Anglers need a winding handle for a small spinning reel, supplied with the reel and sold as a spare. The user pinches a flat knob between thumb and fingers and cranks, often wet, in fresh or salt water. Left- and right-handed users share one handle, so it must fit either side of the reel and come off by hand with nothing loose. Forward cranking must not loosen it. The knob must turn freely all round, and its running surfaces must be reachable for rinsing with a small screwdriver. The reel is mid-priced: cost matters, but so does a tight, smooth feel.

The reel is fixed. Its gear shaft has a flat end 10 mm across, 3.5 mm below the reel's side in a 12 mm opening. A boss 16 mm across and 1 mm high surrounds the opening. Both threads are handed so that forward cranking screws the handle in.

| Item | Target or limit |
|---|---|
| Right shaft hole | 6.2 mm plain, 4.5 mm deep; then M5 x 0.8 right-hand to 13 mm |
| Left shaft hole | M6 x 0.5 left-hand, 4.5 mm deep; then 5.2 mm plain to 13 mm |
| Reel cover | rises 14 mm outside a 22 mm circle round the crank axis |
| Rotor sweep | 30 mm out from the reel's side, from 30 mm off the crank axis |
| Crank radius | 40 to 50 mm |
| Reach from crank axis | 65 mm at most |
| Stand-out from reel's side | 95 mm at most |
| Knob | 35 to 45 mm long, at least 22 mm wide |
| Mass | 50 g at most |
| Hard cranking, repeated | 50 N at the knob |
| Worst pull | 100 N anywhere the fingers grip, no lasting damage |
| Knob end play | 0.25 mm at most |
| Knob drag at 50 N | 5 N mm at most |
| Volume | 30,000 a year |

## Design

## What the reel and the hand ask for

I take a crank radius of 45 mm, the middle of the range. Torque and clamping force grow with radius, so 50 mm would load the clamped joint more.

- Worst pull: 100 N × 45 mm = 4.5 N m about the crank axis.
- With the fingers mid-paddle, 16 mm from the knob's end, the same pull acts 72 mm outboard of the gear shaft's end: 100 × 72 = 7.2 N m of bending there.
- The arm must pass the 14 mm cover close to the axis, then the 30 mm rotor sweep further out.

## Getting past the rotor, on either side

| Choice | Taken | Alternative | Why the alternative loses |
|---|---|---|---|
| Fitting both sides | one stud with both threads | two exchangeable studs | one stud is always loose, and the brief allows no loose pieces |
| Arm | rigid | folding at the root | 0.05 mm of play across a 10 mm hinge becomes 0.26 mm at the fingers, 52 mm away |
| Clearing the rotor | short stand-off and a cranked arm | flat arm on a stand-off 20 mm longer, for the same rotor clearance | about 9 g more collar and 5 g more stud, on a 49 g handle limited to 50 g |
| Knob running | two ball bearings | plain bushes | drag of 0.15 × 50 N × 2 mm = 15 N mm against 5 allowed |

The arm's seat lies 16.2 mm from the reel's side, 2.2 mm beyond the cover. The arm then drops 27 mm to its knob face. Its reel side is about 36 mm out where the rotor sweeps to 30 mm.

## A joint that tightens itself

The stud's M5 tip takes the right side and its M6 step the left. On each side the unused thread sits in a plain hole. No lock nut is needed.

Screwing in brings a sleeve against the gear shaft's end. The stud's head then pulls the arm, a steel washer, the collar's web and the sleeve into one all-metal stack. With friction at 0.17, the clamp at 4.5 N m is 4500 / (0.13 + 6.3 × 0.17) = 3.7 kN. Here 6.3 mm is the sum of the effective thread and thrust-face radii.

- M5 thread: 3700 / 14.2 mm² = 261 MPa in tension, plus torsion. This calls for cold-worked stainless steel with 600 MPa proof stress.
- Arm under the stud's head: 3700 / 45.9 mm² = 81 MPa, against about 160 MPa for the casting.
- Sleeve's end: 3700 / 24.6 mm² = 150 MPa, against 600 MPa for cold-worked stainless steel.

If every face is greased, friction falls to about 0.1 and the clamp rises to 5.9 kN. The M5 thread then sees 415 MPa, or about 490 MPa with torsion, and the arm under the head 5900 / 45.9 = 129 MPa. A head 9.5 mm across would bear on 32.5 mm² only and bed into the arm at 182 MPa, so the head is 10.7 mm across. Its pocket leaves 1.6 mm of wall at the corners, and less where the root's edge is rounded. That wall is hardly loaded: friction under the head carries about 2.5 N m, and the stud takes 2.4 N m at most.

If the sleeve alone carried the bending at 100 N with the fingers mid-paddle, its edge would see 150 + 7200 × 4.2 / 171 = 327 MPa. Aluminium 6061-T6 yields at 276 MPa, so the sleeve is of cold-worked stainless steel like the stud's, for about 3 g more. With the pull at the knob's very end it sees 150 + 8800 × 4.2 / 171 = 366 MPa, and on a greased joint 240 + 216 = 456 MPa, against 600 MPa. The stud shares that moment, but by how much must be tested.

The sleeve's foot bears on 31 mm² of the collar's aluminium web. On a greased joint, with the pull at the knob's very end, the same sum gives 5900 / 31 + 7530 × 4.8 / 283 = 318 MPa there, against 276 MPa. The stud and the collar's grip round the sleeve take part of that, but the sleeve's foot must still grow to about 12 mm across, which brings the sum to about 150 MPa. The arm's face under the thrust washer sees 5900 / 59.8 + 6830 × 5.5 / 620 = 159 MPa, with nothing to spare, so the washer must grow to 13 mm, for about 95 MPa. Neither is in the model yet. Whether the web beds in must be tested too.

The head has flats 9 mm apart in a 9.1 mm pocket, so the arm cannot turn on the stud. A light press of 0.01 mm only locates it.

Off the reel, an open wire ring in a stud groove keeps the collar on. It must open to 7.45 mm to escape, and the sleeve's bore around it is 6.9 mm. That is why collar and sleeve are two pieces: the ring goes in first and the sleeve shuts it in.

The collar's rim is 20 mm across and runs 0.3 mm off the reel's side. Its 17 mm mouth clears the boss. Nothing seals here, so two 1.5 mm drains empty the hollow.

## A knob that spins without rattling

The bearings are 4 x 9 x 4 mm, with centres 21.7 mm apart and a static rating of about 180 N each. A pull of 100 N at the knob's very end puts 100 × 31.5 / 21.7 = 145 N on the outer one, and a pull close to the arm at most 100 × 29.8 / 21.7 = 137 N on the inner. Bearings of 4 x 7 x 2.5 mm are rated for about 85 N only, and 100 N on the paddle's widest part could mark them. The core is 12 mm across, which leaves 1.5 mm of wall round the bearings, and the cap's socket lets them pass.

The shaft has a 6.5 mm root that reaches into the knob and shortens the lever on the 4 mm journal. At the journal's foot, 100 N at the knob's very end gives 100 × 33.7 / 6.28 = 537 MPa, against 600 MPa. A 3.8 mm relief there would see 620 MPa, so the corner has a radius of 0.15 mm instead, which the shims' wider bore clears.

Length tolerances would leave 0.15 to 0.69 mm of end play. One to five shims of 0.1 mm bring every knob to 0.05 to 0.2 mm. The end screw seats on the shaft and not on the bearing, so tightening it cannot take up that play.

A stiff core holds the bearings in line, and a soft grip is moulded over it. A snap-in cap covers the screw. With cap and screw off, the knob slides off and the bearings come out for rinsing.

## Materials and processes at 30,000 a year

| Piece | Material | Process | What it asks of the shape |
|---|---|---|---|
| Arm | aluminium A380 | die-cast, seats machined, painted | parting on the plane of symmetry; draft; seats masked |
| Stud | stainless 316, cold-worked | headed, tip thread and grooves rolled, left-hand thread cut, seats ground | thread run-outs; undercut below the head |
| Knob shaft | stainless 316, cold-worked | headed, tapped, ground, riveted after fitting | radii at the shoulders; lead-in on the tail |
| Collar | aluminium 6061-T6 | turned, flutes milled, drains drilled, anodised | lead-in for the press fit |
| Sleeve | stainless 316, cold-worked | turned from hard-drawn bar, knurled | lead-in for the press fit |
| Washers, shims | stainless 304 | stamped | flat rings |
| Clip | stainless 301 spring wire | bent | open ring |
| Knob core | PBT-GF30 | injection-moulded over two pins | even walls; no draft in the bearing seats |
| Grip | TPE | moulded over the core | keyed through holes; ends at an edge of the core |
| Cap | ABS | moulded, chrome-plated all over | hollow spigot; slides under the bead |

Two stainless 684 shielded bearings and one M2.5 x 4 pan head screw are bought.

The stud, the sleeve and the knob shaft get their strength from cold work, so none of them may be annealed or turned from soft bar.

## Order of assembly

1. Put the knob washer on the shaft, press the tail into the arm and rivet it.
2. Press the greased stud through the root.
3. Add thrust washer and collar, then push the clip down into its groove.
4. Support the stud's head on an anvil and press in the sleeve, greased like the stud. The force runs through the faces that later carry the clamp.
5. Slip the bearings into the overmoulded core.
6. Fit shims and knob, run the screw home dry, check play and correct the shims. Then secure the screw with removable thread locker.
7. Snap in the cap.

## Check against the brief

| Target | Verdict |
|---|---|
| Shaft holes, both sides | met: the stud reaches 11.8 mm into 13 mm; the step ends at 4 mm of 4.5 |
| Cover and rotor | met: 1 mm clear of the cover at the collar's rim, about 6 mm clear of the rotor |
| Crank radius | met: 45 mm, within 40 to 50 |
| Reach | met: about 58 mm of 65 |
| Stand-out | met: 84.5 mm of 95 |
| Knob size | met: 40.4 mm long, within 35 to 45; about 25.6 mm wide, over 22 |
| Mass | not shown: 38 g of metal pieces, 2 g of bearings and 9 g of plastics in the knob make about 49 g of 50, but the wider foot and washer, paint and grease could use up the rest, so the collar must be lightened |
| 50 N, repeated | to be tested: with fingers at the widest part, 50 × 24.7 / 6.28 = 197 MPa at the foot of the shaft's journal before the notch effect; sea water lowers its endurance, and the buyer must still name the number of turns |
| 100 N anywhere | to be tested: by the sums above the bearings, the knob shaft, the sleeve and the arm under the stud's head hold, but as drawn the collar's web may bed in on a greased joint, the arm's face under the washer has no margin, and the stud's share of the bending isn't known |
| End play | met: 0.05 to 0.2 mm of 0.25 after shimming |
| Knob drag | to be tested: rolling friction is about 0.003 × 50 × 2 = 0.3 N mm, plus grease and shields |
| Off by hand | met: after cranking at 50 N, the M6 side needs the most, 50 × (1.18 - 0.08) / (1.18 + 0.08) = 44 N backwards at the knob |
| Salt water | to be tested: the arm's bare seats touch stainless steel, and the bearings' 420 steel can pit; either may need a coating or another material |
| 30,000 a year | met by the chosen processes; piece cost not costed, and to be worked out before release |

The wider foot and washer, the lighter collar, the piece cost and the tests hold up release. The test at 100 N must pull at the knob's very end, on a joint tightened only by light cranking as well as on a tight, greased one. The stud must stay straight and the collar's web unmarked.

design.py (build123d, millimetres) builds the pieces and their assembly, and ends with product, the parts list, where each made piece names the folder of its shop programs. Its other words: bodies: what moves as one, the first standing still; joins: how the copies of a body hold; joints: a tree, each at 0 in the pose drawn; flexible: thin and springy; order: each copy with the way it comes from, and how far; show: about six seconds of the product at work; stands: false if it is held, hung or bolted down; mounted: what a wall, door or bench holds; set: formed after fitting; hosted: borne by the machine named in part_of; part_of: the larger machine; in_place: wound, tied or threaded where it sits; carries: the load of its use; yearly: how many are made in a year; spec: the ratings, loads, sizes and flows of such a product.

FILE: design.py
"""Screw-in crank handle for a spinning reel."""
import math
from functools import cache

from build123d import *


CRANK = 45
SEAT_Z = 68.3                       # the arm's seat above the knob's end
DROP = 27                           # from that seat to the arm's knob face
PRESS, SLIP = 0.01, 0.05            # interference and play on a diameter

# Stud; z from the arm's seat. Both threads mate with the reel's drive gear shaft.
TIP_D, TIP_PITCH, TIP_L = 5, 0.8, 7.8       # M5 x 0.8, right-hand
STEP_D, STEP_PITCH, STEP_L = 6, 0.5, 7      # M6 x 0.5, left-hand; seven turns stand out of the sleeve
STUD_TOP, TIP_EDGE, STEP_EDGE = 31.5, 0.6, 0.6
RELIEF_D, RELIEF_W, RELIEF_Z = 5.3, 1, 17.5     # round run-out of the left-hand thread
BORE_D = 6.5                        # reamed in arm and collar
HEAD_D, HEAD_H, HEAD_EDGE = 10.7, 5.6, 0.6
HEAD_Z, HEAD_FLATS = -4.5, 9        # the head is clamped on the arm, and its flats key it there
UNDERCUT_D, UNDERCUT_W = 6.2, 0.9   # run-out of the ground seat under the head
DIMPLE_D, DIMPLE_X, DIMPLE_Z, DIMPLE_DEPTH = 1.4, -1, -8.9, 0.2
GROOVE_D, GROOVE_W = 5.8, 0.9
CLIP_WIRE, CLIP_ARC = 0.5, 330
CLIP_R = (GROOVE_D + CLIP_WIRE) / 2

# Washers: bore, outside, thickness
THRUST_WASHER = (6.7, 11, 0.5)
KNOB_WASHER = (5.4, 10, 0.6)
SHIM, SHIMS = (4.4, 5.4, 0.1), 2    # one to five are fitted, to leave the knob 0.05 to 0.2 of end play

# Collar; z from the arm's seat, outlines as (radius, z)
SEAM, COLLAR_H, RIM_D = 0.2, 15.9, 20
COLLAR_SIDE = [(7.9, SEAM), (8.6, 11), (8.5, 12), (9.3, 12.8), (9.8, 14.5), (RIM_D / 2, 14.7), (RIM_D / 2, COLLAR_H)]
MOUTH_D, MOUTH_Z = 17, 14.5         # clears the reel's bearing boss
HOLLOW_D, HOLLOW_Z = 14, 10.8
WEB_Z, RECESS_D = 7, 11.5
FLUTES = 2
FLUTE_D = 2
FLUTE_PATH, FLUTE_BEND = [(11.6, 15), (8.9, 11.5), (9.1, 2)], 3
DRAIN_D, DRAIN_Z, DRAIN_END = 1.5, 10.3, 5.8

# Sleeve; z from the arm's seat
SLEEVE_D, SLEEVE_TOP, SLEEVE_EDGE = 10, 19.7, 0.8
SLEEVE_PRESS = 0.03                 # its end is also knurled where the collar grips it
CLIP_ROOM_D, CLIP_ROOM_H, LIP_D = 6.9, 11, 6.3  # too narrow for the clip to leave its groove

# Arm; z from its seat
ROOT_D, ROOT_H, ROOT_EDGE, ROOT_BLEND = 15.6, 7.7, 1.8, 4
BOSS_D, BOSS_H, BOSS_EDGE, BOSS_BLEND = 11.2, 6.7, 0.7, 2
FACET_X, FACET_ANGLE, FACET_BEND = -1.6, 39, 6
# Sections as (x, underside, top, half width)
ARM_ROWS = [(1, -14.5, -0.5, 6.6), (5, -17.2, -2, 6), (9, -19.8, -5.8, 5.2), (13, -22.2, -9.7, 4.6),
            (17, -24.1, -13.1, 4.2), (21, -25.4, -16.2, 3.9), (25, -26.3, -18.5, 3.7), (29, -26.7, -19.9, 3.6),
            *[(x, -26.8, -20.5, 3.5) for x in (33, 37, 41, CRANK)]]
ARM_FULL = 2.8
POCKET_L, POCKET_W, POCKET_R = 11.1, HEAD_FLATS + 0.1, 2.5   # takes the flats of the stud's head
RIVET_ROOM_D, RIVET_ROOM_H = 7.5, 0.8

# Knob shaft, with the seats of two 684 ball bearings (4 x 9 x 4)
SHAFT_D, SHAFT_L, SHAFT_FIT = 4, 26, 0.01
SHOULDER_D, SHOULDER_H = 6.5, 7     # the thick root reaches into the knob and shortens the journal's lever
CORNER_R = 0.15                     # between journal and shoulder; the shims' bore clears it
TAIL_D, TAIL_BLEND = 5, 0.2         # reamed in the arm
RIVET_D, RIVET_H = 7, 0.7
TAIL_LEAD = 0.5                     # leads the tail through washer and arm before it is riveted
SCREW_D, SCREW_PITCH, SCREW_L = 2.5, 0.45, 4    # M2.5
TAP_DEPTH, TAP_DRILL, DRILL_DEPTH = 5, 2.05, 6.5
BEARING_D, BEARING_W, END_PLAY = 9, 4, 0.1
RACE_D, BALL_D = (5.2, 7.8), 1.6
LEAD = 0.2                          # lead-in of fitted ends and bores

# Knob; z from its end
FACE_Z = SEAT_Z - DROP
JOURNAL_Z = FACE_Z - KNOB_WASHER[2] - SHOULDER_H
SHAFT_END_Z = JOURNAL_Z - SHAFT_L
INNER_BEARING_Z = JOURNAL_Z - SHIMS * SHIM[2] - BEARING_W
OUTER_BEARING_Z = SHAFT_END_Z + END_PLAY
CORE_TOP, GRIP_TOP, CORE_END = 40.4, 39.6, 5.4
NECK_D = 13.4
CORE_D, ENTRY_D, WAIST_D = 12, 9.3, (8.2, 8)
WAIST_Z = (INNER_BEARING_Z + OUTER_BEARING_Z + BEARING_W) / 2
SLOT_W, SLOT_H = 2, 1.5             # keys the core on the mandrel while the grip is moulded
WING = [(5, 27), (11, 12), (11, CORE_END), (5, CORE_END)]   # (x, z)
WING_T, WING_R, WING_BLEND = 3.4, 3, 0.8
KEY_D, KEY_AT = 2, (8.1, 9.5)
# Outline as (half width, half thickness, z)
GRIP_OUTLINE = [(8.3, 8.2, GRIP_TOP), (8.6, 8.5, 35.5), (8.1, 8, 32.3), (8, 7.6, 28.5), (8.7, 7.4, 23.3), (10.3, 7.4, 18.2),
                (12.1, 7.6, 13.2), (12.8, 7.8, 9), (12, 7.6, 5), (9.3, 7.1, 2), (6.5, 6.6, 0.6)]
GRIP_FULL, GRIP_EDGE, GRIP_SECTIONS = 2.3, 1.2, 24
CAP_R, CAP_T, CAP_L, CAP_W, CAP_EDGE = 28, 1, 19, 13.6, 0.5
TAB_TOP, TAB_H = 5.4, 2.4
NAIL_W, NAIL_H, NAIL_DEPTH = 4.6, 0.8, 0.8          # notch in each tab, to prise the cap out by
SPIGOT_D, SPIGOT_TIP, SPIGOT_BORE = 9.4, 8.8, (6.8, 7)
BARB, BARB_RAMP, BARB_Z = 0.45, 0.15, 3.8           # the bead round the cap's spigot
SOCKET_D, FUNNEL_D, FUNNEL_Z = 10.4, 11.8, 2.9        # the bead's groove in the grip, and the way in

# Turned outlines as (radius, z)
STEP_TOP = STUD_TOP - TIP_L
STEP_FOOT = STEP_TOP - STEP_L
SEAT_R, SHANK_R = (BORE_D + PRESS) / 2, (BORE_D - SLIP) / 2
TIP_NECK_R = (TIP_D - 0.65 * TIP_PITCH) / 2     # the rolled thread runs out on its blank
STUD_SIDE = [(TIP_D / 2 - TIP_EDGE, STUD_TOP), (TIP_D / 2, STUD_TOP - TIP_EDGE), (TIP_D / 2, STEP_TOP + TIP_PITCH),
             (TIP_NECK_R, STEP_TOP + TIP_PITCH - LEAD), (TIP_NECK_R, STEP_TOP), (STEP_D / 2, STEP_TOP - STEP_EDGE),
             (STEP_D / 2, STEP_FOOT), (SHANK_R, STEP_FOOT - STEP_EDGE), (SHANK_R, 0), (SEAT_R, -LEAD), (SEAT_R, HEAD_Z)]
COLLAR_BORE = [(MOUTH_D / 2, COLLAR_H), (MOUTH_D / 2, MOUTH_Z), (HOLLOW_D / 2, MOUTH_Z - (MOUTH_D - HOLLOW_D) / 2),
               (HOLLOW_D / 2, HOLLOW_Z), (SLEEVE_D / 2 + LEAD, HOLLOW_Z), (SLEEVE_D / 2, HOLLOW_Z - 2 * LEAD), (SLEEVE_D / 2, WEB_Z)]
SLEEVE_R = (SLEEVE_D + SLEEVE_PRESS) / 2
SLEEVE_SIDE = [(SLEEVE_R - LEAD, WEB_Z), (SLEEVE_R, WEB_Z + 2 * LEAD), (SLEEVE_R, SLEEVE_TOP - SLEEVE_EDGE),
               (SLEEVE_R - SLEEVE_EDGE, SLEEVE_TOP)]
JOURNAL_R, TAIL_R = (SHAFT_D - SHAFT_FIT) / 2, (TAIL_D + PRESS) / 2
RIVET_Z, TAIL_Z = FACE_Z + BOSS_H - RIVET_ROOM_H, JOURNAL_Z + SHOULDER_H
SHAFT_SIDE = [(JOURNAL_R - LEAD, SHAFT_END_Z), (JOURNAL_R, SHAFT_END_Z + LEAD),
              (JOURNAL_R, JOURNAL_Z), (SHIM[1] / 2, JOURNAL_Z),
              (SHOULDER_D / 2, JOURNAL_Z + SHOULDER_D - SHIM[1]), (SHOULDER_D / 2, TAIL_Z), (TAIL_R, TAIL_Z), (TAIL_R, RIVET_Z)]
RING_SEAT_R = (BEARING_D + SLIP) / 2            # the bearings slip in and out by hand
CATCH = [(SPIGOT_D / 2, BARB_Z), (SPIGOT_D / 2 + BARB, BARB_Z + BARB_RAMP)]
SPIGOT_SIDE = [(SPIGOT_D / 2, CAP_T), *CATCH, (SPIGOT_D / 2 + BARB, BARB_Z + BARB_RAMP + LEAD), (SPIGOT_TIP / 2, CORE_END)]
SOCKET_SIDE = [(FUNNEL_D / 2, CAP_T), (SPIGOT_D / 2, FUNNEL_Z), *CATCH, (SOCKET_D / 2, CORE_END)]


def turned(outline, solid=True):
    """An outline of (radius, z) revolved about z; a solid one is closed to the axis."""
    ends = [(0, outline[-1][1]), (0, outline[0][1])] if solid else []
    with BuildPart() as body:
        with BuildSketch(Plane.XZ):
            with BuildLine():
                Polyline(*outline, *ends, close=True)
            make_face()
        revolve(axis=Axis.Z)
    return body.part


def oval(plane, a, b, full):
    """A section of half axes a and b; full is 2 for an ellipse and more for squarer ones."""
    ways = [(math.cos(k * math.pi / 8), math.sin(k * math.pi / 8)) for k in range(16)]
    points = [Vector(a * c, b * s) / (abs(c) ** full + abs(s) ** full) ** (1 / full) for c, s in ways]
    return plane * Face(Wire([Edge.make_spline(points, periodic=True, parameters=list(range(17)))]))


def ring(bore, outside, thickness):
    with BuildPart() as washer:
        with BuildSketch():
            Circle(outside / 2)
            Circle(bore / 2, mode=Mode.SUBTRACT)
        extrude(amount=thickness)
    return washer.part


def rim(body, radius, z):
    """The body's round edge of that radius at that height."""
    return min(body.edges().filter_by(GeomType.CIRCLE), key=lambda edge: abs(edge.radius - radius) + abs(edge.arc_center.Z - z))


def make_stud():
    with BuildPart() as stud:
        with BuildSketch(Plane.XY.offset(HEAD_Z)):
            Circle(HEAD_D / 2)
        extrude(amount=-HEAD_H)
        fillet(stud.edges().sort_by(Axis.Z)[0], HEAD_EDGE)
        Box(2 * HEAD_D, HEAD_FLATS, STUD_TOP, mode=Mode.INTERSECT)
        add(turned(STUD_SIDE))
        with Locations((0, 0, RELIEF_Z)):
            Torus((RELIEF_D + RELIEF_W) / 2, RELIEF_W / 2, mode=Mode.SUBTRACT)
        with Locations((0, 0, WEB_Z)):
            add(ring(GROOVE_D, HEAD_D, GROOVE_W), mode=Mode.SUBTRACT)
        with Locations((0, 0, HEAD_Z)):
            add(ring(UNDERCUT_D, HEAD_D, UNDERCUT_W), mode=Mode.SUBTRACT)
        with Locations(Plane.XZ.offset(HEAD_FLATS / 2) * Pos(DIMPLE_X, DIMPLE_Z)):
            Hole(DIMPLE_D / 2, DIMPLE_DEPTH)
    return stud.part


def facet():
    """All that lies beyond the arm's flat, sloping outer face."""
    knee = (FACET_X, -ROOT_H)
    foot = (FACET_X + (2 * DROP - ROOT_H) / math.tan(math.radians(FACET_ANGLE)), -2 * DROP)
    with BuildPart() as beyond:
        with BuildSketch(Plane.XZ) as side:
            Polygon((-DROP, -ROOT_H), (-DROP, -2 * DROP), foot, knee, align=None)
            fillet(side.vertices().sort_by_distance(knee)[0], FACET_BEND)
        extrude(amount=DROP, both=True)
    return beyond.part


@cache
def arm_body():
    """The arm's outside: a lofted beam, blended into a root and a boss."""
    boss_top = BOSS_H - DROP
    with BuildPart() as arm:
        loft([oval(Plane((x, 0, (low + top) / 2), (0, 1, 0), (1, 0, 0)), half, (top - low) / 2, ARM_FULL)
              for x, low, top, half in ARM_ROWS])
        for x, z, d, turn, blend in ((0, -ROOT_H, ROOT_D, 180, ROOT_BLEND), (CRANK, boss_top, BOSS_D, 0, BOSS_BLEND)):
            with Locations((x, 0, z)):
                Cylinder(d / 2, DROP + ROOT_H, rotation=(0, 0, turn))
            fillet(arm.edges(Select.NEW), blend)
        split(bisect_by=Plane.XY, keep=Keep.BOTTOM)
        split(bisect_by=Plane.XY.offset(-DROP), keep=Keep.TOP)
        with BuildSketch(Plane.XY.offset(boss_top)):
            with Locations((CRANK, 0)):
                Circle(BOSS_D)
        extrude(amount=DROP, mode=Mode.SUBTRACT)
        add(facet(), mode=Mode.SUBTRACT)
        fillet(arm.edges(Select.LAST).filter_by(GeomType.LINE, reverse=True), ROOT_EDGE)
        for face in arm.faces().filter_by(Plane.XY).sort_by(Axis.X)[-2:]:
            fillet(face.edges(), BOSS_EDGE)
    return arm.part


def make_arm():
    with BuildPart() as arm:
        add(arm_body())
        with BuildSketch(Plane.XY.offset(HEAD_Z)):
            RectangleRounded(POCKET_L, POCKET_W, POCKET_R)
        extrude(amount=-DROP, mode=Mode.SUBTRACT)
        Hole(BORE_D / 2)
        with Locations((CRANK, 0, BOSS_H - DROP)):
            CounterBoreHole(TAIL_D / 2, RIVET_ROOM_D / 2, RIVET_ROOM_H)
        chamfer([rim(arm, BORE_D / 2, HEAD_Z), rim(arm, TAIL_D / 2, -DROP)], LEAD)
    return arm.part


def flute_path():
    """The centre line of the front flute."""
    with BuildLine(Plane.YZ) as path:
        FilletPolyline([(-r, z) for r, z in FLUTE_PATH], radius=FLUTE_BEND)
    return path.wire()


def make_collar():
    floor = THRUST_WASHER[2]
    path = flute_path()
    with BuildPart() as flute:
        with BuildSketch(Plane(path @ 0, x_dir=(1, 0, 0), z_dir=path % 0)):
            Circle(FLUTE_D / 2)
        sweep(path=path)
        with Locations(Plane.XZ.offset(DRAIN_END) * Pos(0, DRAIN_Z)):
            Cylinder(DRAIN_D / 2, RIM_D / 2, align=(Align.CENTER, Align.CENTER, Align.MIN))
    with BuildPart() as collar:
        add(turned([*COLLAR_SIDE, *COLLAR_BORE, (BORE_D / 2, WEB_Z), (BORE_D / 2, floor),
                    (RECESS_D / 2, floor), (RECESS_D / 2, SEAM)], solid=False))
        with PolarLocations(0, FLUTES):
            add(flute.part, mode=Mode.SUBTRACT)
    return collar.part


def make_sleeve():
    with BuildPart() as sleeve:
        add(turned(SLEEVE_SIDE))
        with Locations(-Plane.XY.offset(WEB_Z)):
            CounterBoreHole(LIP_D / 2, CLIP_ROOM_D / 2, CLIP_ROOM_H)
        chamfer(rim(sleeve, CLIP_ROOM_D / 2, WEB_Z), LEAD)
    return sleeve.part


def make_clip():
    """An open ring of wire in the stud's groove; the sleeve's bore shuts it in."""
    with BuildPart() as clip:
        with BuildSketch(Plane.XZ):
            with Locations((CLIP_R, 0)):
                Circle(CLIP_WIRE / 2)
        revolve(axis=Axis.Z, revolution_arc=CLIP_ARC)
    return clip.part


def make_thrust_washer():
    return ring(*THRUST_WASHER)


def make_knob_washer():
    return ring(*KNOB_WASHER)


def make_shim():
    return ring(*SHIM)


def make_knob_shaft(tail_d=RIVET_D, tail_h=RIVET_H):
    """The shaft with its tail riveted over."""
    with BuildPart() as shaft:
        add(turned(SHAFT_SIDE))
        fillet(rim(shaft, JOURNAL_R, JOURNAL_Z), CORNER_R)
        fillet(rim(shaft, TAIL_R, TAIL_Z), TAIL_BLEND)
        with BuildSketch(Plane.XY.offset(RIVET_Z)):
            Circle(tail_d / 2)
        extrude(amount=tail_h)
        with Locations(-Plane.XY.offset(SHAFT_END_Z)):
            CounterBoreHole(TAP_DRILL / 2, SCREW_D / 2, TAP_DEPTH, DRILL_DEPTH)
        chamfer(rim(shaft, SCREW_D / 2, SHAFT_END_Z), LEAD)
    return shaft.part


def core_body():
    """The knob core's outside: a tube with two wings, whose holes key the grip."""
    with BuildPart() as core:
        add(turned([(CORE_D / 2, CORE_END), (CORE_D / 2, GRIP_TOP - 3), (NECK_D / 2, GRIP_TOP - 1),
                    (NECK_D / 2, GRIP_TOP), (CORE_D / 2, CORE_TOP)]))
        with BuildSketch(Plane.XZ) as wings:
            Polygon(*WING[::-1], align=None)
            fillet(wings.vertices().group_by(Axis.X)[-1], WING_R)
            with Locations(KEY_AT):
                Circle(KEY_D / 2, mode=Mode.SUBTRACT)
            mirror(about=Plane.YZ)
        extrude(amount=WING_T / 2, both=True)
        fillet(core.edges(Select.NEW).filter_by(Axis.Z), WING_BLEND)
    return core.part


def core_bore():
    """The core's bore from each end to the middle of its waist: entry, bearing seat and shoulder, and the slot at the cap end."""
    def half(end, seat, shoulder):
        return turned([(ENTRY_D / 2, end), (RING_SEAT_R, seat), (RING_SEAT_R, shoulder), (WAIST_D[0] / 2, shoulder), (WAIST_D[1] / 2, WAIST_Z)])
    with BuildPart() as from_end:
        add(half(CORE_END, OUTER_BEARING_Z, OUTER_BEARING_Z + BEARING_W))
        with BuildSketch(Plane.XY.offset(CORE_END)):
            Circle(SOCKET_D / 2)
            Rectangle(CORE_D, SLOT_W, mode=Mode.INTERSECT)
        extrude(amount=SLOT_H)
    return [from_end.part, half(CORE_TOP, INNER_BEARING_Z + BEARING_W, INNER_BEARING_Z)]


def make_knob_core():
    with BuildPart() as core:
        add(core_body())
        add(core_bore(), mode=Mode.SUBTRACT)
    return core.part


def cap_room():
    """All that lies beyond the grip's curved end, with the notch for the cap's tabs."""
    with BuildPart() as room:
        with BuildSketch(Plane.XZ):
            Rectangle(2 * CAP_R, CAP_R)
            with Locations((0, CAP_R)):
                Circle(CAP_R - CAP_T, mode=Mode.SUBTRACT)
            Polygon((-TAB_TOP / 2 - TAB_H, 0), (TAB_TOP / 2 + TAB_H, 0), (TAB_TOP / 2, TAB_H), (-TAB_TOP / 2, TAB_H), align=None)
        extrude(amount=CAP_R, both=True)
    return room.part


@cache
def grip_body():
    """The pear-shaped outside of the grip."""
    outline = Edge.make_spline([Vector(p) for p in GRIP_OUTLINE])
    rows = [outline @ (k / (GRIP_SECTIONS - 1)) for k in range(GRIP_SECTIONS)]
    with BuildPart() as grip:
        loft([oval(Plane.XY.offset(p.Z), p.X, p.Y, GRIP_FULL) for p in rows])
        fillet(grip.faces().sort_by(Axis.Z)[-1].edges(), GRIP_EDGE)
    return grip.part


def make_grip():
    with BuildPart() as grip:
        add(grip_body())
        add(cap_room(), mode=Mode.SUBTRACT)
        add(turned(SOCKET_SIDE), mode=Mode.SUBTRACT)
        add(core_body(), mode=Mode.SUBTRACT)
    return grip.part


def make_cap():
    """A curved plate with a beaded spigot, which snaps behind the grip's soft lip and lets go when a tab is prised."""
    with BuildPart() as cap:
        with BuildSketch():
            Ellipse(CAP_L / 2, CAP_W / 2)
        extrude(amount=CAP_R / 4)
        with Locations((0, 0, CAP_R)):
            Cylinder(CAP_R, CAP_R, rotation=(90, 0, 0), mode=Mode.INTERSECT)
        fillet(cap.faces().sort_by(Axis.Z)[0].edges(), CAP_EDGE)
        add(cap_room(), mode=Mode.INTERSECT)
        add(turned(SPIGOT_SIDE))
        add(turned([(SPIGOT_BORE[0] / 2, CAP_T + LEAD), (SPIGOT_BORE[1] / 2, CORE_END)]), mode=Mode.SUBTRACT)
        fillet(rim(cap, SPIGOT_BORE[0] / 2, CAP_T + LEAD), CAP_EDGE)
        with BuildSketch(Plane.XY.offset(TAB_H)):
            with GridLocations(0, CAP_W, 1, 2):
                Rectangle(NAIL_W, 2 * NAIL_DEPTH)
        extrude(amount=-NAIL_H, mode=Mode.SUBTRACT)
    return cap.part


def ball_row(play=0.0):
    # A bearing's balls, cage and shields as one ring, which runs in the inner ring's groove
    with BuildPart() as row:
        with Locations((0, 0, BEARING_W / 2)):
            Torus((SHAFT_D + BEARING_D) / 4, BALL_D / 2 + play)
    return row.part


def make_inner_ring():
    with BuildPart() as inner:
        add(ring(SHAFT_D, RACE_D[0], BEARING_W))
        add(ball_row(0.02), mode=Mode.SUBTRACT)
    return inner.part


def make_outer_ring():
    with BuildPart() as outer:
        add([ring(RACE_D[1], BEARING_D, BEARING_W), ball_row()])
    return outer.part


def make_knob_screw():
    """ISO 7045 pan head screw; it seats on the shaft's end and leaves the knob its end play."""
    # Its cross recess is left out
    return turned([(SCREW_D / 2, -SCREW_L), (SCREW_D / 2, 0), (SCREW_D, 0), (SCREW_D, 0.9), (1.45, 2.1)])

if __name__ == "__main__":
    on_stud, on_knob = Location((0, 0, SEAT_Z)), Location((CRANK, 0, 0))
    bearings = [Location((CRANK, 0, z)) for z in (INNER_BEARING_Z, OUTER_BEARING_Z)]
    assembly = Compound(children=[
        on_stud * make_arm(),  # Arm-1
        on_stud * make_stud(),  # Stud-1
        on_stud * make_thrust_washer(),  # Thrust washer-1
        on_stud * make_collar(),  # Collar-1
        Location((0, 0, SEAT_Z + WEB_Z + GROOVE_W / 2)) * make_clip(),  # Clip-1
        on_stud * make_sleeve(),  # Sleeve-1
        on_knob * make_knob_shaft(),  # Knob shaft-1
        Location((CRANK, 0, FACE_Z - KNOB_WASHER[2])) * make_knob_washer(),  # Knob washer-1
        *[Location((CRANK, 0, JOURNAL_Z - (k + 1) * SHIM[2])) * make_shim() for k in range(SHIMS)],  # Shim
        *[place * make_inner_ring() for place in bearings],  # Bearing inner ring
        *[place * make_outer_ring() for place in bearings],  # Bearing outer ring
        on_knob * make_knob_core(),  # Knob core-1
        on_knob * make_grip(),  # Grip-1
        Location((CRANK, 0, SHAFT_END_Z), (180, 0, 0)) * make_knob_screw(),  # Knob screw-1
        on_knob * make_cap(),  # Cap-1
    ])

UP, DOWN = [0, 0, 1], [0, 0, -1]
HARD_CRANKING, FULL_FORCE = 50, 100     # newtons at the knob
STAINLESS = {"material": "stainless steel 304", "finish": "stainless steel"}

# Headed from hard-drawn wire, the sleeve turned from hard-drawn bar, and not annealed afterwards: class A4-80, 600 MPa proof stress
COLD_WORKED = {"material": "stainless steel 316", "finish": "stainless steel"}
BEARING = {"bought": "stainless shielded ball bearing 684ZZ 4x9x4", "material": "stainless steel 420", "finish": "stainless steel"}
product = {
    "name": "Screw-in crank handle for a spinning reel",
    "yearly": 30000,
    "part_of": "spinning reel",
    "stands": False,
    "mounted": ["Stud-1", "Sleeve-1"],
    "pieces": {
        "Arm": {"folder": "arm", "material": "aluminium A380", "finish": "#161616 paint"},
        "Stud": {"folder": "stud", **COLD_WORKED},
        "Thrust washer": {"folder": "thrust_washer", **STAINLESS},
        "Collar": {"folder": "collar", "material": "aluminium 6061-T6", "finish": "#48474d anodised aluminium"},
        "Clip": {"folder": "clip", "material": "stainless spring steel 301", "finish": "stainless steel", "flexible": True},
        "Sleeve": {"folder": "sleeve", **COLD_WORKED},
        "Knob shaft": {"folder": "knob_shaft", **COLD_WORKED, "set": True},
        "Knob washer": {"folder": "knob_washer", **STAINLESS},
        "Shim": {"folder": "shim", **STAINLESS},
        "Bearing inner ring": {**BEARING, "grams": 0.3},
        "Bearing outer ring": {**BEARING, "grams": 0.7},
        "Knob core": {"folder": "knob_core", "material": "PBT-GF30", "finish": "#222224 plastic"},
        "Grip": {"folder": "grip", "material": "TPE", "finish": "#232226 rubber"},
        "Knob screw": {"bought": f"ISO7045 M{SCREW_D}x{SCREW_L}", **STAINLESS},
        "Cap": {"folder": "cap", "material": "ABS", "finish": "chrome"},
    },
    "bodies": {"collar": ["Collar-1", "Sleeve-1", "Thrust washer-1"],
               "crank": ["Arm-1", "Stud-1", "Clip-1", "Knob shaft-1", "Knob washer-1", "Shim-1", "Shim-2",
                         "Bearing inner ring-1", "Bearing inner ring-2", "Knob screw-1"],
               "knob": ["Knob core-1", "Grip-1", "Cap-1", "Bearing outer ring-1", "Bearing outer ring-2"]},
    "joins": [["Stud-1", "Arm-1", "press"], ["Sleeve-1", "Collar-1", "press"],
              ["Knob shaft-1", "Arm-1", "press"], ["Knob shaft-1", "Arm-1", "stake"],
              ["Knob screw-1", "Knob shaft-1", "glue"],  # removable thread locker
              ["Grip-1", "Knob core-1", "overmould"], ["Cap-1", "Grip-1", "snap"]],
    "joints": [{"name": "crank", "type": "hinge", "on": "collar", "moves": "crank", "at": [0, 0, SEAT_Z + SLEEVE_TOP], "axis": UP, "hosted": True},
               {"name": "knob", "type": "hinge", "on": "crank", "moves": "knob", "at": [CRANK, 0, INNER_BEARING_Z], "axis": UP}],
    "order": [{"put": ["Arm-1"]},
              {"group": "shaft", "steps": [{"put": ["Knob shaft-1"]}, {"put": ["Knob washer-1"], "from": UP, "travel": 10}]},
              {"put": ["@shaft"], "from": DOWN, "travel": 12},
              {"put": ["Stud-1"], "from": DOWN, "travel": 55},
              {"put": ["Thrust washer-1"], "from": UP, "travel": 35},
              {"put": ["Collar-1"], "from": UP, "travel": 35},
              {"put": ["Clip-1"], "in_place": "opened"},  # a tube pushes it down the shank until it springs into its groove
              {"put": ["Sleeve-1"], "from": UP, "travel": 30},  # pressed with the stud's head on the anvil
              {"put": ["Shim-1"], "from": DOWN, "travel": 30},
              {"put": ["Shim-2"], "from": DOWN, "travel": 30},
              {"group": "knob", "steps": [{"put": ["Knob core-1"]},
                                          {"put": ["Grip-1"], "from": DOWN, "travel": 45},  # moulded on, not slid on
                                          {"put": ["Bearing inner ring-1", "Bearing outer ring-1"], "from": UP, "travel": 14},
                                          {"put": ["Bearing inner ring-2", "Bearing outer ring-2"], "from": DOWN, "travel": 20}]},
              {"put": ["@knob"], "from": DOWN, "travel": 36},
              {"put": ["Knob screw-1"], "from": DOWN, "travel": 22},
              {"put": ["Cap-1"], "from": DOWN, "travel": 14}],
    "carries": [{"on": ["Grip-1"], "newtons": HARD_CRANKING, "way": [0, 1, 0]}],
    "show": [{"move": {"knob": 540}, "seconds": 1.5}, {"move": {"crank": 720, "knob": -180}, "seconds": 4.5, "steady": True}],
    "spec": {"size": [68, RIM_D, 100], "grams": 49,
             "mates": [["Stud-1", "M5"], ["Stud-1", "M6x0.5 LH"]],
             "loads": [{"on": "Grip-1", "newtons": FULL_FORCE, "way": [0, 1, 0], "at": [CRANK, 0, 16]},
                       {"joint": "crank", "newton_metres": FULL_FORCE * CRANK / 1000}]},
}
